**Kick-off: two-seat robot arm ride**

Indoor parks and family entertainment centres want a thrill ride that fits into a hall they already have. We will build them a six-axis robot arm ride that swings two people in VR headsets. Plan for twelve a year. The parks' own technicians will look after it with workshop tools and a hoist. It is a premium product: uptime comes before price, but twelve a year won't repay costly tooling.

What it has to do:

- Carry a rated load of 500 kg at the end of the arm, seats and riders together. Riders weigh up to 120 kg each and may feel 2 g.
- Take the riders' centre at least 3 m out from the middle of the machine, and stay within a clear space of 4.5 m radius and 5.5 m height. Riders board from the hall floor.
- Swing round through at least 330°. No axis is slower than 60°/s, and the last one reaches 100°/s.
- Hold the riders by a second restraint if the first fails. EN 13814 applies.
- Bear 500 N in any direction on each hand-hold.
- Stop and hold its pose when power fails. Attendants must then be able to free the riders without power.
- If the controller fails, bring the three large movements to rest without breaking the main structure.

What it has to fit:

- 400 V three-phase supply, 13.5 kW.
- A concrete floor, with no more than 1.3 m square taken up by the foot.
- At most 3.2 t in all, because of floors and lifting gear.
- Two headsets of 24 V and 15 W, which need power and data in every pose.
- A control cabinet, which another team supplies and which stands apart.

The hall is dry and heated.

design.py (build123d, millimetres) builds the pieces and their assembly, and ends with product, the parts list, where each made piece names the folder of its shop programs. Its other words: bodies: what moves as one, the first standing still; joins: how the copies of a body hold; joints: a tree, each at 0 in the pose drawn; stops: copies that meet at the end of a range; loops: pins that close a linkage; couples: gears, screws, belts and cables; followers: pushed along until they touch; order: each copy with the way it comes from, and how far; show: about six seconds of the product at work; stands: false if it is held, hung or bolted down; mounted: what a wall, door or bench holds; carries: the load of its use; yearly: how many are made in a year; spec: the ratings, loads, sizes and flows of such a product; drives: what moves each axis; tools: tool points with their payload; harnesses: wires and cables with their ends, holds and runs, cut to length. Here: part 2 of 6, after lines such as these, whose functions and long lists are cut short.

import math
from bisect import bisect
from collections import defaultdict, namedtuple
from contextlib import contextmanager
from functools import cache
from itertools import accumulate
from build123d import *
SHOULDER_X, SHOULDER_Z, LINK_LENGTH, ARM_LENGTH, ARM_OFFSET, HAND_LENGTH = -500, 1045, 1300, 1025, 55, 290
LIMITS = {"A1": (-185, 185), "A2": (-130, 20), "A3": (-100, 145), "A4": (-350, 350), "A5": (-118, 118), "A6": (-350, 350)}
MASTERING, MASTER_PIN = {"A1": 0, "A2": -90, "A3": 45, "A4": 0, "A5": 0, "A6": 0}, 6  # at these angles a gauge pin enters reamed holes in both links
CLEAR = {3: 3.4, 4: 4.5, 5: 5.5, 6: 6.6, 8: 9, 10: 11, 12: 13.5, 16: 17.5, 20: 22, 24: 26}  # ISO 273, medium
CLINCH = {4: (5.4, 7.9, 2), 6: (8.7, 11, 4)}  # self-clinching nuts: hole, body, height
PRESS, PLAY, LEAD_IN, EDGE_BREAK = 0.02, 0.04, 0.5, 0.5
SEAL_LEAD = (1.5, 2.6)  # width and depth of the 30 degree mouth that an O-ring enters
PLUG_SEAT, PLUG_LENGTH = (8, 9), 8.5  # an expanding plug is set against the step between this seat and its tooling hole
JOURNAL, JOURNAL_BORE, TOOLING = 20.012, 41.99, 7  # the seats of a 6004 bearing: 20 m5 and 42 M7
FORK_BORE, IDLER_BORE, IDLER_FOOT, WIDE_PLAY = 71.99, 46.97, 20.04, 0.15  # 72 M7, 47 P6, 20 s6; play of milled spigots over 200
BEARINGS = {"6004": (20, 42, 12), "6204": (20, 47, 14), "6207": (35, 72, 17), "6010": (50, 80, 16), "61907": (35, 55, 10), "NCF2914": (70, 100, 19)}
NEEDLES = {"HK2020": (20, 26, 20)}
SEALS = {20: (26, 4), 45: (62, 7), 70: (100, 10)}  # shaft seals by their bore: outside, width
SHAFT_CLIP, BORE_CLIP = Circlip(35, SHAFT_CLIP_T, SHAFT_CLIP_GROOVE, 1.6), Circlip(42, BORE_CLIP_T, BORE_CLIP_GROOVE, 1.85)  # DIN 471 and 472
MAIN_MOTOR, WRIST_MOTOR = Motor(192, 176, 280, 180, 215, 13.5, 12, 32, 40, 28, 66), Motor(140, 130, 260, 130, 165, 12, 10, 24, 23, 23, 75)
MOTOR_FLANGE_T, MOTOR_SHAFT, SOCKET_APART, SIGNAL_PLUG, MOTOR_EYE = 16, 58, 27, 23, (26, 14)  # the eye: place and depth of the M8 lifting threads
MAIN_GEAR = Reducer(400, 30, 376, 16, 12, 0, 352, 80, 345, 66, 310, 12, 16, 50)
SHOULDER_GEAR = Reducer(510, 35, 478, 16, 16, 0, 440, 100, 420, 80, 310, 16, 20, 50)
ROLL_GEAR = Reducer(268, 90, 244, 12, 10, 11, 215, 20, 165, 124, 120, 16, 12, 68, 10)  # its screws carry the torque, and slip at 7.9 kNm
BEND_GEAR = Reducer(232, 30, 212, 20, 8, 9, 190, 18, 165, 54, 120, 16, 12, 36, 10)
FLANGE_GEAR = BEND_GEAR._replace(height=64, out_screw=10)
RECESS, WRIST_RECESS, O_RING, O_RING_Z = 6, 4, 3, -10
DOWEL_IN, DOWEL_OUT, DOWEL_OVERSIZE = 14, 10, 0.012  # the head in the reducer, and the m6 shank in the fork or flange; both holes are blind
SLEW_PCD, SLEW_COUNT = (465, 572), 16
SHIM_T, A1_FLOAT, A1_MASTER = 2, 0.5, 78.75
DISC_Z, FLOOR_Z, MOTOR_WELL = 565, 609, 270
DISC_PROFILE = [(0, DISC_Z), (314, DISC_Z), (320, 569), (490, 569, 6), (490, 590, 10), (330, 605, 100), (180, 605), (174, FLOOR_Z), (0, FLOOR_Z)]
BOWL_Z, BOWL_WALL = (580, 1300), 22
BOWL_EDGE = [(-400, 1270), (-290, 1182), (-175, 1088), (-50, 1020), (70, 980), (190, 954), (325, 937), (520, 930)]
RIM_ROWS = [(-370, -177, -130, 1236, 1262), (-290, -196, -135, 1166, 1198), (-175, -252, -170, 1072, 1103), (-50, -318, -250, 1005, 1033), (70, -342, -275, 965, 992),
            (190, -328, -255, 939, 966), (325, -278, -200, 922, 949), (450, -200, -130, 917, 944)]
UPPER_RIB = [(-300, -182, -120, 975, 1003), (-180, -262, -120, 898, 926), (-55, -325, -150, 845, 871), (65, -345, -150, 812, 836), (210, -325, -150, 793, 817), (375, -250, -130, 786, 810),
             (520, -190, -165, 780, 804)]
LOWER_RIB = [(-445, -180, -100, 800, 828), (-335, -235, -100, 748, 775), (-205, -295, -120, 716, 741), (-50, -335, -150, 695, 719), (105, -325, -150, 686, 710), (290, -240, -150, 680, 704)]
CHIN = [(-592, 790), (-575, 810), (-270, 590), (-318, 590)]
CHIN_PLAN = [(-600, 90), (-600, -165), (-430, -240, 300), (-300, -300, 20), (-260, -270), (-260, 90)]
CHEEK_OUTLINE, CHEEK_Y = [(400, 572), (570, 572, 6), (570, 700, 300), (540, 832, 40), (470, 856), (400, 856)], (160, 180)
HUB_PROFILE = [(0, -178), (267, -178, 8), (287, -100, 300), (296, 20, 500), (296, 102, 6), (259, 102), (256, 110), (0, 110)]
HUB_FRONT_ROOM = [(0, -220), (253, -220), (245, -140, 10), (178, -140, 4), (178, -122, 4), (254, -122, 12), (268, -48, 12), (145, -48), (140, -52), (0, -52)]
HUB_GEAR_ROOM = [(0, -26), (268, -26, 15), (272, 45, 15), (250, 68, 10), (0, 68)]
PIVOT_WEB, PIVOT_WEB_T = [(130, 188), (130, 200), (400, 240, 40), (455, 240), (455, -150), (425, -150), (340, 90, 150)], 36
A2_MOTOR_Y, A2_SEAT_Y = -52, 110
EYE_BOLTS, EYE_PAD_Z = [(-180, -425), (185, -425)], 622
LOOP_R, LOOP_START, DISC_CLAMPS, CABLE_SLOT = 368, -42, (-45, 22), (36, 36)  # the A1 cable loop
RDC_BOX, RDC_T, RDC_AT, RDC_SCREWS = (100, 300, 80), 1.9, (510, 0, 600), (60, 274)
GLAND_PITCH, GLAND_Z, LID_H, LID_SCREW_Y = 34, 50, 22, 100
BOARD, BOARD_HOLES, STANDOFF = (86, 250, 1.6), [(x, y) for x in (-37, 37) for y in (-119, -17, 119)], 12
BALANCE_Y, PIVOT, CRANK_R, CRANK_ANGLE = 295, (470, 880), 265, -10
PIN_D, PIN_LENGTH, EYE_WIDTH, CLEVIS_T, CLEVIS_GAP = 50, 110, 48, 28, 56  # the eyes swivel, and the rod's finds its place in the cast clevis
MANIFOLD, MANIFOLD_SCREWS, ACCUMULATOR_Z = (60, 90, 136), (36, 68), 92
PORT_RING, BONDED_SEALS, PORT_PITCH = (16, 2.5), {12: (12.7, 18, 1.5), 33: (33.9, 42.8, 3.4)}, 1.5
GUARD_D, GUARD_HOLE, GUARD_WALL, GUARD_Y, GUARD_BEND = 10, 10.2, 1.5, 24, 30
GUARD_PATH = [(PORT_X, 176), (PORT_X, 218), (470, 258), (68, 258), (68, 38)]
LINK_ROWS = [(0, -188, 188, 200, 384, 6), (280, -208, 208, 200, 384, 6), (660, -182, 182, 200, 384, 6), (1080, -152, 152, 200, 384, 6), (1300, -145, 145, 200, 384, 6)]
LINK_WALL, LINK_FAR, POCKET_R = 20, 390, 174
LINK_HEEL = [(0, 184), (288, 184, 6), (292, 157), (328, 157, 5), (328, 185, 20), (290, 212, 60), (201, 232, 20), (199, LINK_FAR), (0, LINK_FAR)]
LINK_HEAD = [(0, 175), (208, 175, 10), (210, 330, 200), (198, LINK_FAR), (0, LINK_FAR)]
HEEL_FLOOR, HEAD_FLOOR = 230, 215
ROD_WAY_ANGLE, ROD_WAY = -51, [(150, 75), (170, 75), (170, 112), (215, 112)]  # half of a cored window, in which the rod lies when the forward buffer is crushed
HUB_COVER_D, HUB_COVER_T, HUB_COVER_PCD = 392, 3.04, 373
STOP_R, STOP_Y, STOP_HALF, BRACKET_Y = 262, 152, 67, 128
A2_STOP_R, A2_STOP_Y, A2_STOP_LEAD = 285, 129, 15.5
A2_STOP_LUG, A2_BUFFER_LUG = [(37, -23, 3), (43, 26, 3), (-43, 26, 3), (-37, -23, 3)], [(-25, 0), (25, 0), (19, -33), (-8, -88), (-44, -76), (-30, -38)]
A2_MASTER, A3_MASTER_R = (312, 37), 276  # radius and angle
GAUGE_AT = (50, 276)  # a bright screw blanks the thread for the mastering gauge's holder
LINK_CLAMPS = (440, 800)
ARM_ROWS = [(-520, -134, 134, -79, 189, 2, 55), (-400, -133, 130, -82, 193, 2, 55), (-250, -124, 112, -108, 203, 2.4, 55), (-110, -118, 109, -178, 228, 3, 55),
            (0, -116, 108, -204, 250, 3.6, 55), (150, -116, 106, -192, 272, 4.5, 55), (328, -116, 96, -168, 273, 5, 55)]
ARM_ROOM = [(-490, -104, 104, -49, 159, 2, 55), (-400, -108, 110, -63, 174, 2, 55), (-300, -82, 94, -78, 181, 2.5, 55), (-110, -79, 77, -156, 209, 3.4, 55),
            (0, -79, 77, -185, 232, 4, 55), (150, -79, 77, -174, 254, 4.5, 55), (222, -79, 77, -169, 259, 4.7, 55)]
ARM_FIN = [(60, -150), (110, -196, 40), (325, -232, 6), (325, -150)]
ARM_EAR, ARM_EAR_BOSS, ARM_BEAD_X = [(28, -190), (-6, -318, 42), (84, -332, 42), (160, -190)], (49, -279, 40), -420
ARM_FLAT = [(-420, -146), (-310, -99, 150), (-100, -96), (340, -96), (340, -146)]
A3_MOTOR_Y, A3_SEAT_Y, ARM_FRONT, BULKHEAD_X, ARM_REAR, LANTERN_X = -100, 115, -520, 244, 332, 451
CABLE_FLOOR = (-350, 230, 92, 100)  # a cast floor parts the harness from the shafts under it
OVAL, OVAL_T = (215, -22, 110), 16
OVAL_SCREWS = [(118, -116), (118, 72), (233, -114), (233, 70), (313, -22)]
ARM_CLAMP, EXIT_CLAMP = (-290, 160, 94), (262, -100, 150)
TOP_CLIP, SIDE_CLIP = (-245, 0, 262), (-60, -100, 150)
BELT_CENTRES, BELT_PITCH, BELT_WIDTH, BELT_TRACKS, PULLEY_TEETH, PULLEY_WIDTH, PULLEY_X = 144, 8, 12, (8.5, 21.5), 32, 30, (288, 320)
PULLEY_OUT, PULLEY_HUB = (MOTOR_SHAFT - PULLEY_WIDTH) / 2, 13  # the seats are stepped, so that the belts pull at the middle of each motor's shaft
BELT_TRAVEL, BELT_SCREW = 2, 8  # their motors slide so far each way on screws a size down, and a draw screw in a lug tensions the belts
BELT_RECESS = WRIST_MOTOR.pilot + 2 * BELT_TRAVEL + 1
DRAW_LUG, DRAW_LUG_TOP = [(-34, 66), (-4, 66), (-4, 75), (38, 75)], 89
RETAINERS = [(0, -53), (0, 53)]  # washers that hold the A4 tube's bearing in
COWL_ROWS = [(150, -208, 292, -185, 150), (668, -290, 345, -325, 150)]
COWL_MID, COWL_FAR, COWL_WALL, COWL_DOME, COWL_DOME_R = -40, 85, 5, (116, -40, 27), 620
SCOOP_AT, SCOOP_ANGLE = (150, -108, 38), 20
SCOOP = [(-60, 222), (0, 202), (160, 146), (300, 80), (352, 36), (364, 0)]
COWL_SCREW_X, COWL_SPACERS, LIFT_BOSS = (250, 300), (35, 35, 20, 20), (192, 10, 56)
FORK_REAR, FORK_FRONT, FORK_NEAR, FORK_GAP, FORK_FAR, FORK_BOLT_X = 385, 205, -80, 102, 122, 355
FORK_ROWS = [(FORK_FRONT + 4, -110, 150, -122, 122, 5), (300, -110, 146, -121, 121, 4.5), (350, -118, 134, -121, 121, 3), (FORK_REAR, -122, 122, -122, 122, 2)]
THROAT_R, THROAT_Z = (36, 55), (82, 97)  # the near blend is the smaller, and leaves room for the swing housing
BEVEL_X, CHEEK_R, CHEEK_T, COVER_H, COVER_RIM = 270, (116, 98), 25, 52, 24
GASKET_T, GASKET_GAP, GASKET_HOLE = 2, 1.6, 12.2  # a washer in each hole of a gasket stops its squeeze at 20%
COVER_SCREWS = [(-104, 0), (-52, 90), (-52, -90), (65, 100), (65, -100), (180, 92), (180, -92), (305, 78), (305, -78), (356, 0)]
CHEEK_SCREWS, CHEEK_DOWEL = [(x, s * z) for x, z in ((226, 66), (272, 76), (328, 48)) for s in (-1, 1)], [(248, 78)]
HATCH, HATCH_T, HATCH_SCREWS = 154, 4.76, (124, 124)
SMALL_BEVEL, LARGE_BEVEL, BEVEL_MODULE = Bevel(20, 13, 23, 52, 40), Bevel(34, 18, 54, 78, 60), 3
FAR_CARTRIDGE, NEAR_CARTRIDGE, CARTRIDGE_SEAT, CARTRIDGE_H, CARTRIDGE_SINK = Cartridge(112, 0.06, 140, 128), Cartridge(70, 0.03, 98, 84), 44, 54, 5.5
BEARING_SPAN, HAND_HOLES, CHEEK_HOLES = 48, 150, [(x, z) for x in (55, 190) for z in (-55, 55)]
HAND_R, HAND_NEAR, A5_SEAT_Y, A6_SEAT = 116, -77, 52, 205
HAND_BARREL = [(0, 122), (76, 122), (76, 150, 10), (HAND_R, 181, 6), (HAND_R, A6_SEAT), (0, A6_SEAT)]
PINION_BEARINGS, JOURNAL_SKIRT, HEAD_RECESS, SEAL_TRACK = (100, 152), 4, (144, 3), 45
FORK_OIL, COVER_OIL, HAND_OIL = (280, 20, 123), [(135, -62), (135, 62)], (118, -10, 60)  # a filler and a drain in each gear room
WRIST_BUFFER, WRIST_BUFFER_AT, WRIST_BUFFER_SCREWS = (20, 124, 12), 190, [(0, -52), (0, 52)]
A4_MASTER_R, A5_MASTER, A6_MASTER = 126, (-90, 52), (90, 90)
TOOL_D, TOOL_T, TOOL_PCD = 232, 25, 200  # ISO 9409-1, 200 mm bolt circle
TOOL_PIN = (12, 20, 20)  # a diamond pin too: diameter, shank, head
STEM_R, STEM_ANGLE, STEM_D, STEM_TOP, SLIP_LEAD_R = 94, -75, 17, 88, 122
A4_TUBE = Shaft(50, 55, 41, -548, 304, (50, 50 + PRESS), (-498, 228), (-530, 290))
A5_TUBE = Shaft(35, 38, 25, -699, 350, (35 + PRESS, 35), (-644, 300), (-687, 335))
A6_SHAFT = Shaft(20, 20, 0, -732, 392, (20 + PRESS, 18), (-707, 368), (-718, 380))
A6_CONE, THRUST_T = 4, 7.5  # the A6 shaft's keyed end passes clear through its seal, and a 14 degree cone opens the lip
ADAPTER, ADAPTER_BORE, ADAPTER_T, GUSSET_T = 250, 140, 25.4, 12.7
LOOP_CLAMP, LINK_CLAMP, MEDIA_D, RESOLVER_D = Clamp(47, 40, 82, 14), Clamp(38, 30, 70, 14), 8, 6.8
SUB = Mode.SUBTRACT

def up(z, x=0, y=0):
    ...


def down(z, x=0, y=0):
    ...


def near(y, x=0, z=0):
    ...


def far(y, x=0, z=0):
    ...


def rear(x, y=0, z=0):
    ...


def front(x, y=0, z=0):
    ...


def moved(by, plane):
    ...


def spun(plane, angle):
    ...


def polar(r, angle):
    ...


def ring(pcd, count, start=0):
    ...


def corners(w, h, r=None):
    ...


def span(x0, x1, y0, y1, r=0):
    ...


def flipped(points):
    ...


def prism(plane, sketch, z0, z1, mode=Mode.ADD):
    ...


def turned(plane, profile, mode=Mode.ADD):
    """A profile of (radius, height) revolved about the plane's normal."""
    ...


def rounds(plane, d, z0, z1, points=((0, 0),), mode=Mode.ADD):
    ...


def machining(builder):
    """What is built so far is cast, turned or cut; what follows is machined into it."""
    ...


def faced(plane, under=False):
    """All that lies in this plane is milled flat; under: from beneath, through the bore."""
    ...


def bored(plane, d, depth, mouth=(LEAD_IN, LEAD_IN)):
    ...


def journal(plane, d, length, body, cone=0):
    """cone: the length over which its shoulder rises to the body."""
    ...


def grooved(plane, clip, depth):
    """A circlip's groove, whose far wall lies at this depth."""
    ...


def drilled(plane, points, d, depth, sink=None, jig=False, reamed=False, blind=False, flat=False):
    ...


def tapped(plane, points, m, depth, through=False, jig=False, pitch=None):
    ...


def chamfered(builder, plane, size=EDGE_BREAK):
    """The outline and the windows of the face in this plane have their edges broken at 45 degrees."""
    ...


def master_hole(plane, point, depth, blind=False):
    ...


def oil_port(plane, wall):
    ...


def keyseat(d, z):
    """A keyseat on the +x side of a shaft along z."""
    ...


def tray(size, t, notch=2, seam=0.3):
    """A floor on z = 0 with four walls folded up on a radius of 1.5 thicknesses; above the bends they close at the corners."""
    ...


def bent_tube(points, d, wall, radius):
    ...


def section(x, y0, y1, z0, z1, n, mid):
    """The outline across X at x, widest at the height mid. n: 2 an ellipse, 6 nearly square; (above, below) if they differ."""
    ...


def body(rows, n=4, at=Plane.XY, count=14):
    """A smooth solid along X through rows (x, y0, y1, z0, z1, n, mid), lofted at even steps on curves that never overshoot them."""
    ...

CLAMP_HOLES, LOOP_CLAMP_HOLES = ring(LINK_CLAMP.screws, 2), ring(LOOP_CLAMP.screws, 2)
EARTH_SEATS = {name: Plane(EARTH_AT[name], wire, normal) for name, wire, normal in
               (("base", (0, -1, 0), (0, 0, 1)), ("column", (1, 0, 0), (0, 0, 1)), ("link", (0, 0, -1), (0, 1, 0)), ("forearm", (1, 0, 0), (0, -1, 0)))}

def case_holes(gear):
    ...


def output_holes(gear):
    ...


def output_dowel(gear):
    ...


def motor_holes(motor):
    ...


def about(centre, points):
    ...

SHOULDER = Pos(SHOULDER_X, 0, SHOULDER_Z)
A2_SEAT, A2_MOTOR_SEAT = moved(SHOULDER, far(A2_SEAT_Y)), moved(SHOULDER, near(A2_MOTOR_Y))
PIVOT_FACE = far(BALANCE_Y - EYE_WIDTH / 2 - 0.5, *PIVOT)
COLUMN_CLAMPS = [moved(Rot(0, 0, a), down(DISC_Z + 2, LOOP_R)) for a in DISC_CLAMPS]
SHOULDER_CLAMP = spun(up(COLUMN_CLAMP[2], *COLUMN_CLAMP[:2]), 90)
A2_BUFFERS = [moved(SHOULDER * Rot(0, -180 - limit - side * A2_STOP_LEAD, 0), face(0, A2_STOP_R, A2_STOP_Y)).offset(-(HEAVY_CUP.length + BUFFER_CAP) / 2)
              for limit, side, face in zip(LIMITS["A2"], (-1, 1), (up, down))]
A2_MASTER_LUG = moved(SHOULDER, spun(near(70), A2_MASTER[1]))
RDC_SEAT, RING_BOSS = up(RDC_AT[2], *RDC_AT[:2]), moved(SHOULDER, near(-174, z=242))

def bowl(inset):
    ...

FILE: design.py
def make_column():
    hub = spun(moved(SHOULDER, far(0)), 180)
    with BuildPart() as column:
        add(bowl(0))
        with BuildSketch(Plane.XZ):  # the bowl's edge sweeps down from the shoulder
            with BuildLine():
                Spline(*BOWL_EDGE)
                Polyline(BOWL_EDGE[-1], (BOWL_EDGE[-1][0], 1400), (-600, 1400), (-600, BOWL_EDGE[0][1]), BOWL_EDGE[0])
            make_face()
        extrude(amount=400, both=True, mode=SUB)
        add(body(UPPER_RIB))
        add(body(LOWER_RIB))
        with BuildPart():  # the slanting web under the shoulder
            prism(near(0), CHIN, -100, 320)
            prism(up(0), CHIN_PLAN, *BOWL_Z, Mode.INTERSECT)
        prism(near(0), CHEEK_OUTLINE, *CHEEK_Y)
        prism(near(0), CHEEK_OUTLINE, -CHEEK_Y[1], -CHEEK_Y[0])
        turned(near(-150, 432, 862), [(0, 0), (54, 0), (50, 72, 6), (18, 72), (16, 62), (0, 62)])
        add(bowl(BOWL_WALL), mode=SUB)
        add(body(RIM_ROWS, 3))
        turned(up(0), DISC_PROFILE)
        prism(up(0), span(420, 564, -CHEEK_Y[0] - 5, CHEEK_Y[0] + 5), 574, RDC_AT[2] - 7)  # shelf for the resolver box
        rounds(RDC_SEAT, 24, -10, 0, corners(*RDC_SCREWS))
        turned(hub, HUB_PROFILE)
        for angle in (52, 128):  # oil filler and gauge bosses, left blind beside a sealed reducer
            turned(moved(SHOULDER * Rot(0, -angle, 0), rear(275, 15)), [(0, 0), (34, 0), (26, 30, 5), (0, 30)])
        turned(hub, HUB_FRONT_ROOM, SUB)
        turned(hub, HUB_GEAR_ROOM, SUB)
        for angle in (-19, -79):  # both ribs run on into the ring's recess
            prism(moved(SHOULDER, spun(near(-136), angle)), span(186, 262, -12, 12, 10), 0, 38)
        rounds(RING_BOSS, 34, -38, 0)
        turned(moved(SHOULDER * Rot(0, -103, 0), rear(280, -92)), [(0, 0), (15, 0), (13, 16, 2), (0, 16)])  # vent boss
        prism(A2_MASTER_LUG, span(285, A2_MASTER[0] + 16, -16, 16, 12), -32, 0)
        turned(PIVOT_FACE, [(0, -112), (62, -112, 10), (52, 0), (0, 0)])
        prism(up(PIVOT[1]), PIVOT_WEB, -PIVOT_WEB_T / 2, PIVOT_WEB_T / 2)  # leads the cylinder's pull into both walls
        for x, y in EYE_BOLTS:
            prism(spun(up(0, x, y), math.degrees(math.atan2(y, x))), span(-130, 28, -30, 30, 14), 575, EYE_PAD_Z)
        for plane in A2_BUFFERS:
            prism(moved(plane.location, near(0)), A2_BUFFER_LUG, *sorted(y * plane.y_dir.Y for y in (-25, 50)))
        for plane in COLUMN_CLAMPS:
            prism(plane, corners(LOOP_CLAMP.screws + 22, 40, 10), -6, 0)
        prism(SHOULDER_CLAMP, corners(92, 30, 10), -65, 0)
        rounds(EARTH_SEATS["column"], 26, -20, 0)
        with BuildSketch(up(DISC_Z)):  # cable ways
            SlotArc(Edge.make_circle(LOOP_R, start_angle=CABLE_SLOT[0], end_angle=sum(CABLE_SLOT)), 76)
        extrude(amount=45, mode=SUB)
        prism(far(60, -140, 700), corners(130, 110, 40), 0, 170, SUB)
        prism(moved(SHOULDER * Rot(0, 24, 0), rear(225, -86)), corners(58, 130, 25), 0, 80, SUB)
        prism(rear(405, z=RDC_AT[2] + GLAND_Z), corners(250, 56, 20), 0, 60, SUB)
        with machining(column):
            for plane in (down(DISC_Z), A2_SEAT, A2_MOTOR_SEAT, PIVOT_FACE):
                faced(plane)
            bored(down(DISC_Z), MAIN_GEAR.output, RECESS + SHIM_T)
            bored(down(DISC_Z + RECESS + SHIM_T), MOTOR_WELL, 43)
            faced(up(FLOOR_Z), under=True)
            drilled(down(DISC_Z + RECESS + SHIM_T), output_holes(MAIN_GEAR), CLEAR[16], 40)
            tapped(down(DISC_Z), ring(SLEW_PCD[1], SLEW_COUNT), 16, 24)
            bored(A2_SEAT, SHOULDER_GEAR.spigot, 47, SEAL_LEAD)
            tapped(A2_SEAT, case_holes(SHOULDER_GEAR), 16, 29)
            bored(A2_MOTOR_SEAT, MAIN_MOTOR.pilot, 31)
            tapped(A2_MOTOR_SEAT, motor_holes(MAIN_MOTOR), 12, 26, through=True)
            bored(PIVOT_FACE, PIN_D, PIN_LENGTH - EYE_WIDTH - 1)
            tapped(PIVOT_FACE.offset(EYE_WIDTH + 1 - PIN_LENGTH), [(0, 0)], 12, 24)
            drilled(down(DISC_Z), [(375, -105), (375, 105)], 10, 40, jig=True)  # drains
            tapped(up(EYE_PAD_Z), EYE_BOLTS, 20, 35, jig=True)
            tapped(RING_BOSS, [(0, 0)], 12, 20, jig=True)  # for the hoist that changes the motor
            tapped(RDC_SEAT, corners(*RDC_SCREWS), 6, 13, jig=True)
            tapped(EARTH_SEATS["column"], [(0, 0)], 6, 12, jig=True)
            tapped(SHOULDER_CLAMP, CLAMP_HOLES, 6, 14, jig=True)
            for plane in COLUMN_CLAMPS:
                tapped(plane, LOOP_CLAMP_HOLES, 6, 14, jig=True)
            for plane in A2_BUFFERS:
                tapped(plane, [(0, 0)], 8, 16, jig=True)
            master_hole(down(DISC_Z), polar(SLEW_PCD[0] / 2, -A1_MASTER), 41)
            master_hole(A2_MASTER_LUG, (A2_MASTER[0], 0), 32)
    return column.part


GLANDS = [((k - 3) * GLAND_PITCH, 0) for k in range(7)]
GLAND_WALL = front(-RDC_BOX[0] / 2, z=GLAND_Z)
LID_SCREWS = [(-LID_SCREW_Y, 0), (LID_SCREW_Y, 0)]
LID_Z, LID_SCREW_Z = RDC_BOX[2] + 2.5 * RDC_T, 15
LID_WALL = front(RDC_BOX[0] / 2 - RDC_T, z=LID_Z - LID_SCREW_Z)


def make_resolver_box():
    with BuildPart() as box:  # for indoors, without the seals of IP65
        tray(RDC_BOX, RDC_T)
        rounds(up(0), CLEAR[6], 0, RDC_T, corners(*RDC_SCREWS), SUB)
        rounds(GLAND_WALL, 16.3, -RDC_T, 0, GLANDS, SUB)
        rounds(up(0), 4.2, 0, RDC_T, BOARD_HOLES, SUB)
        rounds(LID_WALL, CLINCH[4][0], -RDC_T, 0, LID_SCREWS, SUB)
    return box.part


LID = (RDC_BOX[0] + 2 * RDC_T + 0.6, RDC_BOX[1] + 2 * RDC_T + 0.6, LID_H)


def make_resolver_lid():
    with BuildPart() as lid:
        tray(LID, RDC_T)
        rounds(rear(LID[0] / 2, z=LID_SCREW_Z), CLEAR[4], -RDC_T, 0, LID_SCREWS, SUB)
    return lid.part


def make_resolver_board():
    with BuildPart() as board:
        prism(up(0), corners(*BOARD[:2]), 0, BOARD[2])
        rounds(up(0), 3.2, 0, BOARD[2], BOARD_HOLES, SUB)
    return board.part


# ======== Counterbalance
def make_pivot_pin():
    r = (PIN_D - PLAY) / 2
    with BuildPart() as pin:
        turned(up(0), [(6.5, -PIN_LENGTH), (r - 1, -PIN_LENGTH), (r, 1 - PIN_LENGTH), (r, 0), (34, 0), (34, 9), (33, 10), (6.5, 10)])
    return pin.part


ACCUMULATOR_PORT, GAUGE_PORT = front(-MANIFOLD[0] / 2, z=ACCUMULATOR_Z), near(-MANIFOLD[1] / 2, z=45)
FILL_PORT, GUARD_LOCK = far(MANIFOLD[1] / 2, z=45), far(MANIFOLD[1] / 2, z=MANIFOLD[2] - 8)
RELIEF_PORT, SPOT_FACE = rear(MANIFOLD[0] / 2, z=65), 1


def make_manifold():
    with BuildPart() as block:
        prism(up(0), corners(*MANIFOLD[:2]), 0, MANIFOLD[2])
        with machining(block):
            drilled(up(MANIFOLD[2]), corners(*MANIFOLD_SCREWS), CLEAR[10], MANIFOLD[2], sink=(18, 26))
            drilled(up(MANIFOLD[2]), [(0, GUARD_Y)], GUARD_HOLE, 15, blind=True)
            tapped(GUARD_LOCK, [(0, 0)], 6, MANIFOLD[1] / 2 - GUARD_Y - 1)
            drilled(down(0), [(0, 0)], 14, ACCUMULATOR_Z, sink=(PORT_RING[0] + 2 * PORT_RING[1], 0.8 * PORT_RING[1]), blind=True)  # oil way from the cylinder
            tapped(ACCUMULATOR_PORT, [(0, 0)], 33, 24)
            drilled(ACCUMULATOR_PORT, [(0, 0)], 14, MANIFOLD[0] / 2, sink=(46, SPOT_FACE))
            for port in (GAUGE_PORT, FILL_PORT, RELIEF_PORT):
                tapped(port, [(0, 0)], 12, 15, pitch=PORT_PITCH)
                drilled(port, [(0, 0)], 5, port.origin.dot(port.z_dir), sink=(22, SPOT_FACE))
    return block.part


GUARD_POINTS = [(x, GUARD_Y, z) for x, z in GUARD_PATH]


def make_guard_tube():
    with BuildPart() as tube:
        bent_tube(GUARD_POINTS, GUARD_D, GUARD_WALL, GUARD_BEND)
    return tube.part


# ======== Link arm
CRANK = polar(CRANK_R, CRANK_ANGLE)
CRANK_FACE = far(BALANCE_Y + CLEVIS_GAP / 2 + CLEVIS_T, *CRANK)
LINK_CLAMP_SEATS = [far(LINK_FAR - 2, z=z) for z in LINK_CLAMPS]
A3_BUFFERS = [face(side * STOP_HALF, STOP_Y, LINK_LENGTH - STOP_R) for side, face in ((1, rear), (-1, front))]
GAUGE_SEAT = near(BRACKET_Y, GAUGE_AT[0], LINK_LENGTH - GAUGE_AT[1])
LINK_HUBS = [(0, SHOULDER_GEAR, A2_SEAT_Y, HEEL_FLOOR), (LINK_LENGTH, MAIN_GEAR, A3_SEAT_Y, HEAD_FLOOR)]


def make_link_arm():
    upright, stop_z = Plane((0, 0, 0), (0, 0, 1), (0, 1, 0)), LINK_LENGTH - STOP_R
    room = [(z, a + LINK_WALL, b - LINK_WALL, c + LINK_WALL, d - LINK_WALL, n) for z, a, b, c, d, n in LINK_ROWS[1:-1]]
    with BuildPart() as link:
        add(body(LINK_ROWS, at=upright))
        turned(far(0), LINK_HEEL)
        turned(far(0, z=LINK_LENGTH), LINK_HEAD)
        lug = [(-90, -85), (50, -45, 48), (50, 45, 48), (-90, 85)]
        prism(spun(CRANK_FACE, -CRANK_ANGLE), lug, -CLEVIS_T, 0)  # clevis for the counterbalance
        prism(spun(CRANK_FACE, -CRANK_ANGLE), lug, -150, -CLEVIS_T - CLEVIS_GAP)
        prism(near(BRACKET_Y, z=stop_z), corners(2 * STOP_HALF, 52, 5), -82, 0)  # A3 stop bracket and its ribs
        for x in (-45, 45):
            prism(rear(x, z=stop_z), [(130, -20), (136, -58, 20), (186, -95), (210, -95), (210, -20)], -10, 10)
        prism(far(0, z=A2_STOP_R), flipped(A2_STOP_LUG), A2_STOP_Y - 23, 190)
        for x in (-72, 72):  # ribs at the heel
            prism(rear(x), [(176, 310), (186, 425, 8), (210, 432), (210, 310)], -9, 9)
        for plane in LINK_CLAMP_SEATS:
            prism(plane, corners(96, 40, 10), -12, 0)
        rounds(EARTH_SEATS["link"], 26, -12, 0)
        add(body([(110, -90, 90, 250, 350, 3), *room, (1190, -80, 80, 238, 350, 3)], at=upright), mode=SUB)
        prism(spun(CRANK_FACE, -CRANK_ANGLE), span(-64, -40, -56, 56, 10), -130, -CLEVIS_T - CLEVIS_GAP, SUB)  # the clevis is cored out
        prism(spun(near(BALANCE_Y), ROD_WAY_ANGLE), ROD_WAY + flipped(ROD_WAY[::-1]), -CLEVIS_GAP / 2, CLEVIS_GAP / 2, SUB)
        rounds(CRANK_FACE, 50, -168, -155, mode=SUB)
        rounds(CRANK_FACE, PIN_D + 4, -PIN_LENGTH - 3, -PIN_LENGTH + 3, mode=SUB)  # run-out for the boring head
        rounds(near(230, z=560), 46, 0, 40, mode=SUB)  # core vent
        for z, gear, seat, floor in LINK_HUBS:
            turned(far(0, z=z), [(0, 170), (118, 170), (126, floor), (POCKET_R - 3, floor), (POCKET_R - 3, floor - 4), (POCKET_R + 1, floor - 4), (POCKET_R + 1, LINK_FAR), (0, LINK_FAR)], SUB)
        with machining(link):
            faced(far(LINK_FAR))
            faced(CRANK_FACE)
            for z, gear, seat, floor in LINK_HUBS:
                face = near(seat + gear.height - RECESS, z=z)
                faced(far(floor, z=z))
                bored(face, gear.output, RECESS)
                drilled(face.offset(-RECESS), output_holes(gear), CLEAR[gear.out_screw], floor - seat - gear.height + 3)
                tapped(far(LINK_FAR, z=z), ring(HUB_COVER_PCD, 6), 6, 12)
            bored(CRANK_FACE, PIN_D, PIN_LENGTH - 2)
            tapped(CRANK_FACE.offset(-PIN_LENGTH), [(0, 0)], 12, 24)
            for plane in LINK_CLAMP_SEATS:
                tapped(plane, CLAMP_HOLES, 6, 14, jig=True)
            tapped(EARTH_SEATS["link"], [(0, 0)], 6, 12, jig=True)
            for plane in A3_BUFFERS:
                tapped(plane, [(0, 0)], 8, 16, jig=True)
            master_hole(near(LINK_HEEL[2][1]), polar(A2_MASTER[0], A2_MASTER[1] - 90 - MASTERING["A2"]), 15, blind=True)
            master_hole(near(BRACKET_Y), (0, LINK_LENGTH - A3_MASTER_R), 15, blind=True)
            tapped(GAUGE_SEAT, [(0, 0)], 10, 18, jig=True)
    return link.part


def make_hub_cover():
    with BuildPart() as cover:
        rounds(up(0), HUB_COVER_D, 0, HUB_COVER_T)
        rounds(up(0), CLEAR[6], 0, HUB_COVER_T, ring(HUB_COVER_PCD, 6), SUB)
        with machining(cover):
            chamfered(cover, up(HUB_COVER_T))
    return cover.part


# ======== Forearm and cowl
A3_SEAT, A3_MOTOR_SEAT, A4_SEAT = far(A3_SEAT_Y), near(A3_MOTOR_Y), front(ARM_FRONT, z=ARM_OFFSET)
BELT_SIDES = {"A4": 1, "A5": -1}
WRIST_MOTOR_SEATS = {**{axis: rear(x + PULLEY_WIDTH + PULLEY_OUT, z=ARM_OFFSET + side * BELT_CENTRES) for (axis, side), x in zip(BELT_SIDES.items(), PULLEY_X)},
                     "A6": rear(LANTERN_X, z=ARM_OFFSET)}
ARM_CLAMP_SEATS = [up(ARM_CLAMP[2], *ARM_CLAMP[:2]), spun(near(EXIT_CLAMP[1], EXIT_CLAMP[0], EXIT_CLAMP[2]), 90)]
ARM_CLIP_SEATS = [spun(near(SIDE_CLIP[1], SIDE_CLIP[0], SIDE_CLIP[2]), 90), spun(up(TOP_CLIP[2], *TOP_CLIP[:2]), -90)]
SCOOP_FLOOR = moved(Pos(SCOOP_AT) * Rot(0, 0, -SCOOP_ANGLE), near(0))
DRAW_SEATS = {axis: (up if side > 0 else down)(ARM_OFFSET + side * (BELT_CENTRES + DRAW_LUG_TOP), WRIST_MOTOR_SEATS[axis].origin.X + MOTOR_EYE[0]) for axis, side in BELT_SIDES.items()}
A3_MASTER_BOSS = near(88, *polar(A3_MASTER_R, -MASTERING["A3"]))
ARM_FIXINGS = [near(-104, -293, ARM_OFFSET + side * 112) for side in (-1, 1)]


def cowl_row(x):
    first, last = COWL_ROWS
    return [a + (b - a) * (x - first[0]) / (last[0] - first[0]) for a, b in zip(first, last)]


def on_cowl(x, side):
    """The cowl's outside on its lowest (side 1) or highest (side 2) line."""
    along = Vector(1, 0, cowl_row(x + 1)[side] - cowl_row(x)[side])
    return Plane((x, COWL_MID, cowl_row(x)[side]), along, along.cross(Vector(0, 2 * side - 3, 0)))


COWL_SEATS = [on_cowl(x, side) for side in (1, 2) for x in COWL_SCREW_X]
COWL_BOSSES = [seat.offset(-COWL_WALL - 0.1 - spacer) for seat, spacer in zip(COWL_SEATS, COWL_SPACERS)]  # the moulded wall comes out a little thick


def oval(inset=0):
    x, z, r = OVAL
    return [(102 + inset, z - r + inset, 10), (x + r - inset, z - r + inset, r - inset - 1), (x + r - inset, z + r - inset, r - inset - 1), (102 + inset, z + r - inset, 10)]


def make_forearm():
    with BuildPart() as arm:
        add(body(ARM_ROWS, count=18))
        prism(up(0), ARM_FLAT, -250, 320, SUB)
        turned(far(0), [(0, 5), (190, 5, 20), (213, 50, 30), (211, A3_SEAT_Y), (0, A3_SEAT_Y)])  # A3 gear housing
        prism(A3_MOTOR_SEAT, corners(200, 200, 30), -15, 0)
        prism(A3_MOTOR_SEAT, oval(-2.5), -15, 0)
        prism(rear(ARM_REAR, z=ARM_OFFSET), corners(146, 2 * BELT_CENTRES + 144, 16), -15, 0)
        prism(WRIST_MOTOR_SEATS["A6"], corners(150, 138, 12), ARM_REAR - LANTERN_X - 10, 0)
        prism(WRIST_MOTOR_SEATS["A5"], span(-73, 73, -72, 100, 16), PULLEY_X[0] - PULLEY_X[1], 0)
        turned(near(-90, -268, ARM_OFFSET), [(0, 0), (54, 0), (51, 22, 4), (41, 22, 3), (38, 13), (0, 13)])  # round boss
        turned(up(250, *LIFT_BOSS[:2]), [(0, 0), (LIFT_BOSS[2] / 2, 0), (LIFT_BOSS[2] / 2 - 2, 80, 5), (0, 80)])
        for limit, side in zip(LIMITS["A3"], (-1, 1)):  # A3 stop lugs, webbed to the gear housing
            lug, width = moved(Rot(0, limit + 30 * side, 0), far(0, STOP_R)), sorted((-18 * side, 54 * side))
            prism(lug, span(-28, 28, *width, 6), 10, STOP_Y + 22)
            prism(lug, span(-62, 24, width[0] - 14, width[1] + 14, 10), 12, A3_SEAT_Y - 4)
        turned(up(195, -150), [(0, 0), (32, 0), (26, 78, 8), (0, 78)])
        prism(near(110), ARM_FIN, 0, 18)
        prism(near(109), ARM_EAR, 0, 16)  # transport ear, with a dished boss
        turned(near(94, *ARM_EAR_BOSS[:2]), [(0, 0), (ARM_EAR_BOSS[2], 0), (ARM_EAR_BOSS[2] - 2, 12, 3), (ARM_EAR_BOSS[2] - 10, 12, 2), (ARM_EAR_BOSS[2] - 13, 4), (0, 4)])
        add(body([(ARM_BEAD_X + x, -133 - h, 131 + h, -81 - h, 192 + h, 2, ARM_OFFSET) for x, h in ((-9, -2), (0, 3), (9, -2))], count=5))  # bead round the tube
        rounds(A3_MASTER_BOSS, 22, -10, 0)
        for axis, side in BELT_SIDES.items():
            lug = [*DRAW_LUG, (DRAW_LUG[-1][0], DRAW_LUG_TOP), (-8, DRAW_LUG_TOP)]
            prism((near if side > 0 else far)(0, WRIST_MOTOR_SEATS[axis].origin.X, ARM_OFFSET + side * BELT_CENTRES), lug, -14, 14)
        for plane in ARM_FIXINGS:  # bosses and a pad for a dress pack
            turned(plane, [(0, -42), (14, -42), (11, 0, 2), (0, 0)])
        prism(spun(near(-90, -198, 128), -9), corners(100, 24, 8), 0, 20)
        prism(ARM_CLAMP_SEATS[0], span(-48, 48, -70, 18, 8), -32, 0)
        prism(ARM_CLAMP_SEATS[1], corners(96, 40, 10), -15, 0)
        rounds(ARM_CLIP_SEATS[0], 40, -15, 0)
        rounds(EARTH_SEATS["forearm"], 26, -15, 0)
        prism(ARM_CLIP_SEATS[1], corners(44, 30, 8), -60, 0)
        for plane in COWL_BOSSES:
            turned(plane, [(0, -30), (17, -30), (12, 0), (0, 0)])
        with BuildPart(mode=SUB):
            add(body(ARM_ROOM))
            prism(near(0), span(*CABLE_FLOOR, 3), -150, 150, SUB)
        turned(far(0), [(0, 26), (184, 26, 10), (184, 80, 6), (0, 80)], SUB)
        prism(rear(BULKHEAD_X, z=ARM_OFFSET), corners(150, 2 * BELT_CENTRES + 110, 56), 0, ARM_REAR - BULKHEAD_X - 20, SUB)  # belt room
        for axis, side in BELT_SIDES.items():  # and the belts' ways to their motors
            prism(WRIST_MOTOR_SEATS[axis], span(-49, 49, *sorted((0, -side * BELT_CENTRES))), -60, 2 - PULLEY_OUT, SUB)
        for window in (span(132, 208, -100, 56, 20), span(250, 298, -84, 40, 15), span(60, 212, 116, 190, 30)):
            prism(A3_MOTOR_SEAT, window, -40, 5, SUB)
        rounds(far(50, ARM_CLAMP[0] + 8, ARM_CLAMP[2] + LINK_CLAMP.height + 8), 62, 0, 85, mode=SUB)  # the harness enters here
        rounds(rear(BULKHEAD_X, z=ARM_OFFSET), 70, -30, 1, mode=SUB)
        for plane in WRIST_MOTOR_SEATS.values():
            rounds(plane, 118, ARM_REAR - plane.origin.X - 25, 1, mode=SUB)
        rounds(near(-50, LANTERN_X - 36, ARM_OFFSET), 34, 0, 30, mode=SUB)  # a key reaches the coupling here
        with machining(arm):
            for plane in (A3_SEAT, A3_MOTOR_SEAT, A4_SEAT, *WRIST_MOTOR_SEATS.values()):
                faced(plane)
            bored(A3_SEAT, MAIN_GEAR.spigot, 40, SEAL_LEAD)
            tapped(A3_SEAT, case_holes(MAIN_GEAR), 12, 24)
            bored(A3_MOTOR_SEAT, MAIN_MOTOR.pilot, 32)
            tapped(A3_MOTOR_SEAT, motor_holes(MAIN_MOTOR), 12, 27, through=True)
            tapped(A3_MOTOR_SEAT, OVAL_SCREWS, 6, 13)
            bored(A4_SEAT, ROLL_GEAR.spigot, 35, SEAL_LEAD)
            tapped(A4_SEAT, case_holes(ROLL_GEAR), 10, 24)
            bored(rear(BULKHEAD_X, z=ARM_OFFSET), BEARINGS["6010"][1] - PRESS, BEARINGS["6010"][2])
            tapped(rear(BULKHEAD_X, z=ARM_OFFSET), RETAINERS, 8, 16, jig=True)
            bored(WRIST_MOTOR_SEATS["A6"], WRIST_MOTOR.pilot, 5)
            tapped(WRIST_MOTOR_SEATS["A6"], motor_holes(WRIST_MOTOR), WRIST_MOTOR.screw, 24)
            for axis in BELT_SIDES:
                bored(WRIST_MOTOR_SEATS[axis], BELT_RECESS, 5, mouth=None)
                tapped(WRIST_MOTOR_SEATS[axis], motor_holes(WRIST_MOTOR), BELT_SCREW, 24, jig=True)
            for plane in DRAW_SEATS.values():
                drilled(plane, [(0, 0)], CLEAR[8], DRAW_LUG_TOP - DRAW_LUG[-1][1], jig=True)
            for plane in ARM_FIXINGS:
                tapped(plane, [(0, 0)], 8, 16, jig=True)
            master_hole(A3_MASTER_BOSS, (0, 0), 22)
            drilled(A3_MOTOR_SEAT, [(116, z) for z in range(-88, 45, 22)], TOOLING, 24, sink=(20, 7), jig=True)  # these hold the casting on the mill
            drilled(rear(BULKHEAD_X, z=ARM_OFFSET), corners(14, 188), TOOLING, 24, jig=True)
            for plane in ARM_CLAMP_SEATS:
                tapped(plane, CLAMP_HOLES, 6, 14, jig=True)
            for plane in (*ARM_CLIP_SEATS, *COWL_BOSSES, EARTH_SEATS["forearm"]):
                tapped(plane, [(0, 0)], 6, 13, jig=True)
            tapped(up(330, *LIFT_BOSS[:2]), [(0, 0)], 20, 35, jig=True)  # for a lifting eye
    return arm.part


def make_belt_cover():
    with BuildPart() as cover:
        prism(up(0), oval(), 0, OVAL_T)
        fillet(cover.edges().group_by(Axis.Z)[-1], 5)
        prism(up(0), oval(26), 0, OVAL_T - 7, SUB)
        with machining(cover):
            faced(down(0))
            drilled(up(OVAL_T), OVAL_SCREWS, CLEAR[6], OVAL_T, sink=(11, 6))
    return cover.part


def scoop_outline(wider=0):
    """The scoop's edge on its floor, open toward the front."""
    line = Edge.make_spline([Vector(p) for p in SCOOP + flipped(SCOOP[-2::-1])])
    points = [line @ (k / 40) + (line % (k / 40)).rotate(Axis.Z, 90) * wider for k in range(41)]
    return Wire([Edge.make_spline(points), Edge.make_line(points[-1], points[0])])

def cowl_body(inset=0):
    """The cone under its dome, less the scoop, before its front and far side are opened."""
    lying, wires = Plane((0, 0, 0), (1, 0, 0), (0, -1, 0)), []
    for x in (120, 770):
        _, z0, z1, y0, y1 = cowl_row(x)
        wires.append(lying * section(x, z0 + inset, z1 - inset, inset - y1, -y0 - inset, (2.4 + inset / 500, 4 + inset / 64), -COWL_MID))
    with BuildPart(mode=Mode.PRIVATE) as cone:
        add(Solid.make_loft(wires, ruled=True))
        with Locations(COWL_DOME):
            Sphere(COWL_DOME_R - inset, rotation=(0, 0, 180), mode=Mode.INTERSECT)
        fillet(cone.edges().sort_by(Axis.X)[-2:], 12 - inset)
        scoop = Solid.make_loft([SCOOP_FLOOR.offset(z) * scoop_outline(z + inset * math.sqrt(2)) for z in (-inset, 90)], ruled=True)
        add(scoop.fillet(10 + inset, [scoop.faces().sort_by(Axis(SCOOP_FLOOR.location))[0].edges().sort_by(SortBy.LENGTH)[-1]]), mode=SUB)
        fillet(cone.edges().sort_by(SortBy.LENGTH)[-1], 8 - inset)  # the scoop's lip
    return cone.part


def scoop_window():
    """Points round the opening in the scoop's floor."""
    return [SCOOP_FLOOR.from_local_coords(p) for p in scoop_outline(-8).edges().sort_by(SortBy.LENGTH)[-1].positions([k / 60 for k in range(61)])]


COWL_NOTCH = span(100, LIFT_BOSS[0] + LIFT_BOSS[2] / 2 + 3, LIFT_BOSS[1] - LIFT_BOSS[2] / 2 - 3, LIFT_BOSS[1] + LIFT_BOSS[2] / 2 + 3)


COWL_PLUGS = [Plane(at, z_dir=normal) for at, normal in (((234, -135, -188), (-0.19, -0.64, -0.74)), ((228, -135, 266), (-0.15, -0.67, 0.73)), ((605, -302, 117), (-0.26, -0.95, 0.15)),
                                                         ((558, -157, 311.5), (-0.13, -0.43, 0.9)))]
COWL_VENT, COWL_PLUG_D = Plane((709, -207, -39), z_dir=(0.96, -0.27, -0.11)), 20


def make_cowl():
    window = [Vector(p.X, p.Z) for p in scoop_window()]
    with BuildPart() as cowl:
        add(cowl_body())
        add(cowl_body(COWL_WALL), mode=SUB)
        prism(near(0), Face(Wire([Edge.make_spline(window), Edge.make_line(window[-1], window[0])])), 0, 300, SUB)
        prism(up(0), span(COWL_ROWS[0][0], 800, -400, COWL_FAR), -400, 400, Mode.INTERSECT)
        prism(up(0), COWL_NOTCH, 250, 330, SUB)
        with machining(cowl):
            for plane in COWL_SEATS:
                drilled(plane.offset(0.2), [(0, 0)], CLEAR[6], COWL_WALL + 1, jig=True)
            for plane in (*COWL_PLUGS, COWL_VENT):
                drilled(plane.offset(1), [(0, 0)], 12 if plane is COWL_VENT else COWL_PLUG_D, COWL_WALL + 4, jig=True)
    return cowl.part


def drive_tube(shaft, cups=(), clips=()):
    """cups: end, bore and depth for each needle bearing. clips: end and depth of each groove."""
    ends = down(shaft.front), up(shaft.rear)
    with BuildPart() as tube:
        turned(up(0), span(shaft.bore / 2, shaft.body / 2, shaft.front, shaft.rear))
        with machining(tube):
            for end, d, shoulder in zip(ends, shaft.seats, shaft.shoulders):
                journal(end, d, abs(end.origin.Z - shoulder), shaft.body)
            for k, d, depth in cups:
                bored(ends[k], d, depth)
            for k, depth in clips:
                grooved(ends[k], SHAFT_CLIP, depth)
            for z in shaft.keys:
                keyseat(shaft.d, z)
    return tube.part


def make_a4_tube():
    return drive_tube(A4_TUBE)


A5_CLIPS = (A5_TUBE.shoulders[0] - BEARINGS["6207"][2], PULLEY_X[1])  # ahead of the fork's bearing, and of the pulley


def make_a5_tube():
    _, d, depth = NEEDLES["HK2020"]
    return drive_tube(A5_TUBE, [(0, d, depth + SEALS[20][1])], [(0, A5_CLIPS[0] - A5_TUBE.front), (1, A5_TUBE.rear - A5_CLIPS[1] + SHAFT_CLIP.slot)])


def make_a6_shaft():
    s, r, (seat, tail) = A6_SHAFT, A6_SHAFT.d / 2, (d / 2 for d in A6_SHAFT.seats)
    with BuildPart() as shaft:
        turned(up(0), [(0, s.front), (seat - 0.3, s.front), (seat, s.front + 0.3), (seat, s.shoulders[0]), (r, s.shoulders[0]), (r, s.rear), (0, s.rear)])
        with machining(shaft):
            journal(up(s.rear), 2 * tail, s.rear - s.shoulders[1], s.body, A6_CONE)
            for d, z in zip((s.d, s.seats[1]), s.keys):
                keyseat(d, z)
            tapped(down(s.front), [(0, 0)], 8, 17, jig=True)
    return shaft.part


# ======== Wrist
A5_SEAT, A6_SEAT_FACE = far(A5_SEAT_Y), front(-A6_SEAT)
FORK_BEARING_X = FORK_REAR - WRIST_RECESS - BEARINGS["6207"][2]
COVER_CLIP = spun(up(COVER_H, 215, 20), 90)
FORK_OIL_PORTS = [up(FORK_OIL[2], *FORK_OIL[:2]), down(-FORK_OIL[2], *FORK_OIL[:2])]
HAND_OIL_PORTS = [moved(Rot(0, side * HAND_OIL[2], 0), rear(*HAND_OIL[:2])) for side in (-1, 1)]
A5_BUFFERS = [moved(Rot(0, limit + side, 0), face(side * (HAND_R + WRIST_BUFFER[2]), -WRIST_BUFFER_AT)) for limit, side, face in zip(LIMITS["A5"], (-1, 1), (up, down))]
A4_MASTER_LUG, A6_MASTER_LUG = rear(FORK_REAR - 4, z=-A4_MASTER_R), front(4 - A6_SEAT, A6_MASTER[0], -A6_MASTER[1])


def cartridge_holes(cartridge):
    return ring(cartridge.pcd, 4, 45)


def teardrop(inset=0):
    """The side outline of the fork's arms."""
    r0, r1 = (r - inset for r in CHEEK_R)
    angle = math.degrees(math.acos((r0 - r1) / BEVEL_X))
    a, b = polar(r0, angle), about((BEVEL_X, 0), [polar(r1, angle)])[0]
    c, d = flipped([b, a])
    return Face(Wire([Edge.make_line(d, c), Edge.make_three_point_arc(c, (BEVEL_X + r1, 0), b), Edge.make_line(b, a), Edge.make_three_point_arc(a, (-r0, 0), d)]))


def make_wrist_fork():
    with BuildPart() as fork:
        add(body(FORK_ROWS, count=8))
        prism(up(0), [(0, FORK_NEAR), (372, FORK_NEAR), (372, -150), (0, -150)], -130, 130, SUB)
        prism(up(0), span(0, 400, FORK_FAR - 4, 160), -130, 130, SUB)
        prism(far(0), teardrop(), FORK_GAP, FORK_FAR)
        near_x, far_x = (FORK_FRONT - r for r in THROAT_R)
        throat = [(near_x, FORK_NEAR), (FORK_FRONT + 10, FORK_NEAR), (FORK_FRONT + 10, FORK_GAP + 5), (far_x, FORK_GAP + 5), (far_x, FORK_GAP + 1),
                  (FORK_FRONT + 2, FORK_GAP + 1, THROAT_R[1]), (FORK_FRONT + 2, FORK_NEAR + 8, THROAT_R[0]), (near_x, FORK_NEAR + 8)]
        for side in (-1, 1):  # webs blend the body into both arms
            prism(up(0), throat, *sorted(side * z for z in THROAT_Z))
        prism(front(FORK_FRONT), corners(HATCH + 2, HATCH + 2, 16), -10, 0)
        for plane in FORK_OIL_PORTS:
            rounds(plane, 24, -10, 0)
        for plane in A5_BUFFERS:
            prism(plane, corners(*WRIST_BUFFER[:2], 4), -20, 0)
        prism(A4_MASTER_LUG, span(-10, 10, -10, 16, 8), -16, 0)
        prism(rear(0), span(-52, 96, -98, 98, 40), FORK_FRONT + 20, FORK_BOLT_X - 22, SUB)  # gear room
        rounds(rear(0), 144, FORK_FRONT, FORK_BOLT_X, mode=SUB)
        rounds(rear(0), 56, FORK_BOLT_X, FORK_REAR, mode=SUB)
        rounds(far(0), 64, FORK_GAP, FORK_FAR, mode=SUB)
        with machining(fork):
            for plane in (rear(FORK_REAR), front(FORK_FRONT), near(FORK_NEAR), far(FORK_FAR), front(FORK_BOLT_X)):
                faced(plane)
            bored(rear(FORK_REAR), ROLL_GEAR.output, WRIST_RECESS)
            bored(rear(FORK_REAR - WRIST_RECESS), FORK_BORE, BEARINGS["6207"][2])
            bored(rear(FORK_BEARING_X), SEALS[SEAL_TRACK][0], SEALS[SEAL_TRACK][1] + 4)
            drilled(rear(FORK_REAR - WRIST_RECESS), output_holes(ROLL_GEAR), CLEAR[ROLL_GEAR.out_screw], 30)
            drilled(rear(FORK_REAR - WRIST_RECESS), output_dowel(ROLL_GEAR), ROLL_GEAR.dowel, DOWEL_OUT + 0.5, reamed=True, blind=True)
            tapped(front(FORK_FRONT), corners(*HATCH_SCREWS), 6, 11)  # short of the cheek's screw holes
            bored(near(FORK_GAP), BEND_GEAR.output, WRIST_RECESS)
            drilled(near(FORK_GAP + WRIST_RECESS), output_dowel(BEND_GEAR), BEND_GEAR.dowel, DOWEL_OUT + 0.5, reamed=True, blind=True, flat=True)
            bored(near(FORK_NEAR, BEVEL_X), NEAR_CARTRIDGE.d, 26)
            tapped(near(FORK_NEAR), CHEEK_SCREWS, 12, 21)
            drilled(near(FORK_NEAR), CHEEK_DOWEL, 10, 14, reamed=True, blind=True)
            bored(far(FORK_FAR, BEVEL_X), FAR_CARTRIDGE.d, 76)
            tapped(far(FORK_FAR, BEVEL_X), cartridge_holes(FAR_CARTRIDGE), 5, 10)
            bored(far(FORK_FAR), *HEAD_RECESS)
            drilled(far(FORK_FAR - HEAD_RECESS[1]), output_holes(BEND_GEAR), CLEAR[BEND_GEAR.out_screw], 17)
            drilled(far(FORK_FAR), [(BEVEL_X / 2, 0)], 20, FORK_FAR - FORK_GAP, reamed=True)
            tapped(far(FORK_FAR), COVER_SCREWS, 6, 13)
            for plane in FORK_OIL_PORTS:
                oil_port(plane, 26)
            for plane in A5_BUFFERS:
                tapped(plane, WRIST_BUFFER_SCREWS, 6, 11, jig=True)
            master_hole(A4_MASTER_LUG, (0, 0), 16)
    return fork.part


def make_wrist_cheek():
    inner, outer, seat = far(FORK_NEAR), near(FORK_NEAR - CHEEK_T), -SMALL_BEVEL.back - CARTRIDGE_SEAT
    with BuildPart() as cheek:
        prism(inner, teardrop(), -CHEEK_T, 0)
        with machining(cheek):
            for plane in (inner, outer):
                chamfered(cheek, plane)
            drilled(outer, CHEEK_HOLES, TOOLING, CHEEK_T, sink=PLUG_SEAT, jig=True)  # these hold the plate on the mill, and are plugged
            for x in (0, BEVEL_X):
                bored(near(outer.origin.Y, x), NEAR_CARTRIDGE.flange + 2, seat - outer.origin.Y)
                bored(near(seat, x), NEAR_CARTRIDGE.d, FORK_NEAR - seat + 1)
                tapped(near(seat, x), cartridge_holes(NEAR_CARTRIDGE), 5, 10)
            drilled(outer, CHEEK_SCREWS, CLEAR[12], CHEEK_T, sink=(20, 13))
            drilled(outer, CHEEK_DOWEL, 10, CHEEK_T, reamed=True)
            drilled(outer, [(BEVEL_X / 2, 0)], 20, CHEEK_T, sink=(28, 9), reamed=True)
            tapped(outer, COVER_SCREWS, 6, 13)
            master_hole(outer, A5_MASTER, CHEEK_T)
    return cheek.part


def make_wrist_cover():
    with BuildPart() as cover:
        prism(up(0), teardrop(), 0, COVER_H)
        fillet(cover.edges().group_by(Axis.Z)[-1], 34)
        turned(up(COVER_H), [(0, -2), (60, -2), (55, 3, 2), (48, 3), (46, 1), (0, 1)])  # round cap on the A5 axis
        turned(up(COVER_H), [(CHEEK_R[0] - 4, 1), (CHEEK_R[0], -2), (CHEEK_R[0] + 4, 1)], SUB)  # and the seam round it
        with BuildPart(mode=SUB) as room:
            prism(up(0), teardrop(COVER_RIM), 0, COVER_H - 13)
            fillet(room.edges().group_by(Axis.Z)[-1], 7)
        rounds(COVER_CLIP, 18, -18, -12)
        with machining(cover):
            faced(down(0))
            drilled(up(COVER_H), COVER_SCREWS, CLEAR[6], COVER_H, sink=(11, COVER_H - 24))
            tapped(COVER_CLIP, [(0, 0)], 6, 12)
            drilled(down(0), flipped([A5_MASTER]), CLEAR[MASTER_PIN], COVER_H, jig=True)
            for x, y in COVER_OIL:
                oil_port(up(COVER_H, x, y), 13)
    return cover.part


def make_cover_gasket():
    with BuildPart() as gasket:
        prism(up(0), teardrop(0.5), 0, GASKET_T)
        prism(up(0), teardrop(COVER_RIM), 0, GASKET_T, SUB)
        rounds(up(0), GASKET_HOLE, 0, GASKET_T, [*COVER_SCREWS, A5_MASTER], SUB)
    return gasket.part


def make_gear_hatch(t=HATCH_T, hole=CLEAR[6], opening=0):
    with BuildPart() as hatch:
        prism(up(0), corners(HATCH, HATCH, 15), 0, t)
        rounds(up(0), hole, 0, t, corners(*HATCH_SCREWS), SUB)
        if opening:
            rounds(up(0), opening, 0, t, mode=SUB)
    return hatch.part


def make_hatch_gasket():
    return make_gear_hatch(GASKET_T, GASKET_HOLE, 140)


def make_wrist_buffer():
    with BuildPart() as pad:
        prism(up(0), corners(*WRIST_BUFFER[:2]), 0, WRIST_BUFFER[2])
        with machining(pad):
            drilled(up(WRIST_BUFFER[2]), WRIST_BUFFER_SCREWS, CLEAR[6], WRIST_BUFFER[2], jig=True)
    return pad.part


def make_swing_housing():
    with BuildPart() as housing:
        with BuildSketch(near(HAND_NEAR)):
            Circle(HAND_R)
            Polygon((0, -112), (0, 112), (-190, 84), (-190, -84), align=None)
        extrude(amount=HAND_NEAR - A5_SEAT_Y + 3)
        fillet(housing.edges().group_by(Axis.Y)[0], 10)
        rounds(A5_SEAT, 2 * HAND_R, -3, 0)
        turned(front(0), HAND_BARREL)
        for plane in HAND_OIL_PORTS:
            rounds(plane, 24, -10, 0)
        prism(spun(A6_MASTER_LUG, 45), span(-24, 10, -10, 10, 8), -16, 0)
        turned(far(0), [(0, -42), (58, -42), (62, -56), (92, -56, 10), (92, A5_SEAT_Y), (0, A5_SEAT_Y)], SUB)
        for side in (-1, 1):  # pockets beside the pinion's bearings
            prism(front(0, -12, side * 52), corners(80, 34, 12), 50, 160, SUB)
        rounds(near(HAND_NEAR), 92, -36, 0, mode=SUB)
        with machining(housing):
            faced(A5_SEAT)
            faced(A6_SEAT_FACE)
            for plane in (A5_SEAT, A6_SEAT_FACE):
                bored(plane, BEND_GEAR.spigot, BEND_GEAR.back + 1, SEAL_LEAD)
                tapped(plane, case_holes(BEND_GEAR), 8, 16)
            drilled(near(HAND_NEAR), ring(HAND_HOLES, 6), TOOLING, 22, sink=PLUG_SEAT, jig=True)  # these hold the casting on the mill, and are plugged
            bored(near(HAND_NEAR), BEARINGS["NCF2914"][1] - PRESS, SEALS[70][1] + BEARINGS["NCF2914"][2])
            floor = A6_SEAT - BEND_GEAR.back - 1
            bored(front(-floor), JOURNAL_BORE, floor - PINION_BEARINGS[0])
            drilled(front(-PINION_BEARINGS[0]), [(0, 0)], 34, 12)
            grooved(A6_SEAT_FACE, BORE_CLIP, A6_SEAT - PINION_BEARINGS[1] - BEARINGS["6004"][2])
            for plane in HAND_OIL_PORTS:
                oil_port(plane, 27)
            master_hole(near(HAND_NEAR), A5_MASTER, 12, blind=True)
            master_hole(A6_MASTER_LUG, (0, 0), 16)
    return housing.part


def stepped_shaft(start, collar, end, keys, screwed, foot=JOURNAL):
    """screwed: the ends whose screw and washer clamp what sits on the shaft; they stop 1 short of it."""
    f, r = foot / 2, JOURNAL / 2
    with BuildPart() as shaft:
        turned(up(0), [(0, start), (f - 1, start), (f, start + 1), (f, collar[0]), (12.5, collar[0]), (12.5, collar[1]), (r, collar[1]), (r, end - 1), (r - 1, end), (0, end)])
        with machining(shaft):
            for z in keys:
                keyseat(20, z)
            for face in screwed:
                tapped(face(end if face is up else start), [(0, 0)], 8, 16, jig=True)
    return shaft.part


CROSS_KEYS, PINION_KEYS = (-13, 62), (38, 200)


def make_cross_shaft():
    return stepped_shaft(-28, (12, BEARING_SPAN - 12), 75, CROSS_KEYS, (down, up))


def make_pinion_shaft():
    return stepped_shaft(24, (PINION_BEARINGS[0] + 12, PINION_BEARINGS[1]), 213, PINION_KEYS, [down])


def make_idler_pin():
    return stepped_shaft(-15, (0, 18), 31, (), [up], IDLER_FOOT)


def make_pinion_spacer():
    with BuildPart() as spacer:
        turned(up(0), span(10.25, 13, SMALL_BEVEL.back, PINION_BEARINGS[0]))
    return spacer.part


def make_bevel_spacer():
    """The fork's shaft seal runs on it."""
    bore, r, z0, z1 = A5_TUBE.d / 2, SEAL_TRACK / 2, LARGE_BEVEL.back, FORK_BEARING_X - BEVEL_X - SHAFT_CLIP.t
    with BuildPart() as spacer:
        turned(up(0), [(bore, z0), (r, z0), (r, z1 - 2), (r - 1, z1), (bore, z1)])
    return spacer.part


def bearing_cartridge(c, nose):
    r, rim, bore = (c.d - c.play) / 2, c.flange / 2, JOURNAL_BORE / 2
    with BuildPart() as cartridge:
        turned(up(0), [(21.5, min(0, nose)), *([(32, 0), (32, nose)] if nose > 0 else []), (r - 1, nose), (r, nose + 2.5), (r, CARTRIDGE_SEAT), (rim, CARTRIDGE_SEAT), (rim, CARTRIDGE_H - 0.5),
                       (rim - 0.5, CARTRIDGE_H), (18, CARTRIDGE_H), (18, BEARING_SPAN), (bore, BEARING_SPAN), (bore, min(0, nose) + 0.5)])
        with machining(cartridge):
            drilled(up(CARTRIDGE_H), cartridge_holes(c), CLEAR[5], CARTRIDGE_H - CARTRIDGE_SEAT, sink=(10, CARTRIDGE_SINK))
    return cartridge.part


def make_bevel_cartridge():
    return bearing_cartridge(FAR_CARTRIDGE, 22)


def make_journal_cartridge():
    """One pilots the cheek on the fork; the floating bearing of A5 slides on the other."""
    return bearing_cartridge(NEAR_CARTRIDGE, -JOURNAL_SKIRT)


TOOL_DOWEL, *TOOL_HOLES = ring(TOOL_PCD, 12, 90)


def make_tool_flange():
    r, seat = (TOOL_D - WIDE_PLAY) / 2, FLANGE_GEAR.output / 2
    with BuildPart() as flange:
        turned(up(0), [(40, 0), (r - 1, 0), (r, -1), (r, -TOOL_T), (seat + 0.5, -TOOL_T), (seat, 0.5 - TOOL_T), (seat, WRIST_RECESS - TOOL_T), (40, WRIST_RECESS - TOOL_T)])
        with machining(flange):
            drilled(up(0), output_holes(FLANGE_GEAR), CLEAR[10], TOOL_T - WRIST_RECESS, sink=(18, 11))
            drilled(up(0), [TOOL_DOWEL], TOOL_PIN[0], TOOL_PIN[1] + 0.5, reamed=True, blind=True)
            drilled(down(WRIST_RECESS - TOOL_T), output_dowel(FLANGE_GEAR), FLANGE_GEAR.dowel, DOWEL_OUT + 0.5, jig=True, reamed=True, blind=True)
            drilled(up(0), ring(182, 4, 45), TOOLING, TOOL_T, jig=True)
            drilled(up(0), [polar(STEM_R, STEM_ANGLE)], STEM_D + 1, TOOL_T, jig=True)
            tapped(up(0), TOOL_HOLES, 12, TOOL_T, through=True, jig=True)
    return flange.part


# ======== Gondola
GONDOLA_EARTH = spun(up(ADAPTER_T - WRIST_RECESS, 75, -105), -90)


def make_adapter():
    top = ADAPTER_T - WRIST_RECESS
    with BuildPart() as adapter:
        prism(up(0), corners(ADAPTER, ADAPTER), -WRIST_RECESS, top)
        rounds(up(0), ADAPTER_BORE, -WRIST_RECESS, top, mode=SUB)
        with machining(adapter):
            bored(down(-WRIST_RECESS), TOOL_D, WRIST_RECESS)
            drilled(down(0), flipped(TOOL_HOLES), CLEAR[12], top)
            drilled(down(0), flipped([TOOL_DOWEL]), TOOL_PIN[0], top, jig=True, reamed=True)
            master_hole(up(top), A6_MASTER, ADAPTER_T)
            drilled(up(top), [polar(STEM_R, STEM_ANGLE)], STEM_D + 1, top, jig=True)
            tapped(GONDOLA_EARTH, [(0, 0)], 6, 12, jig=True)
    return adapter.part
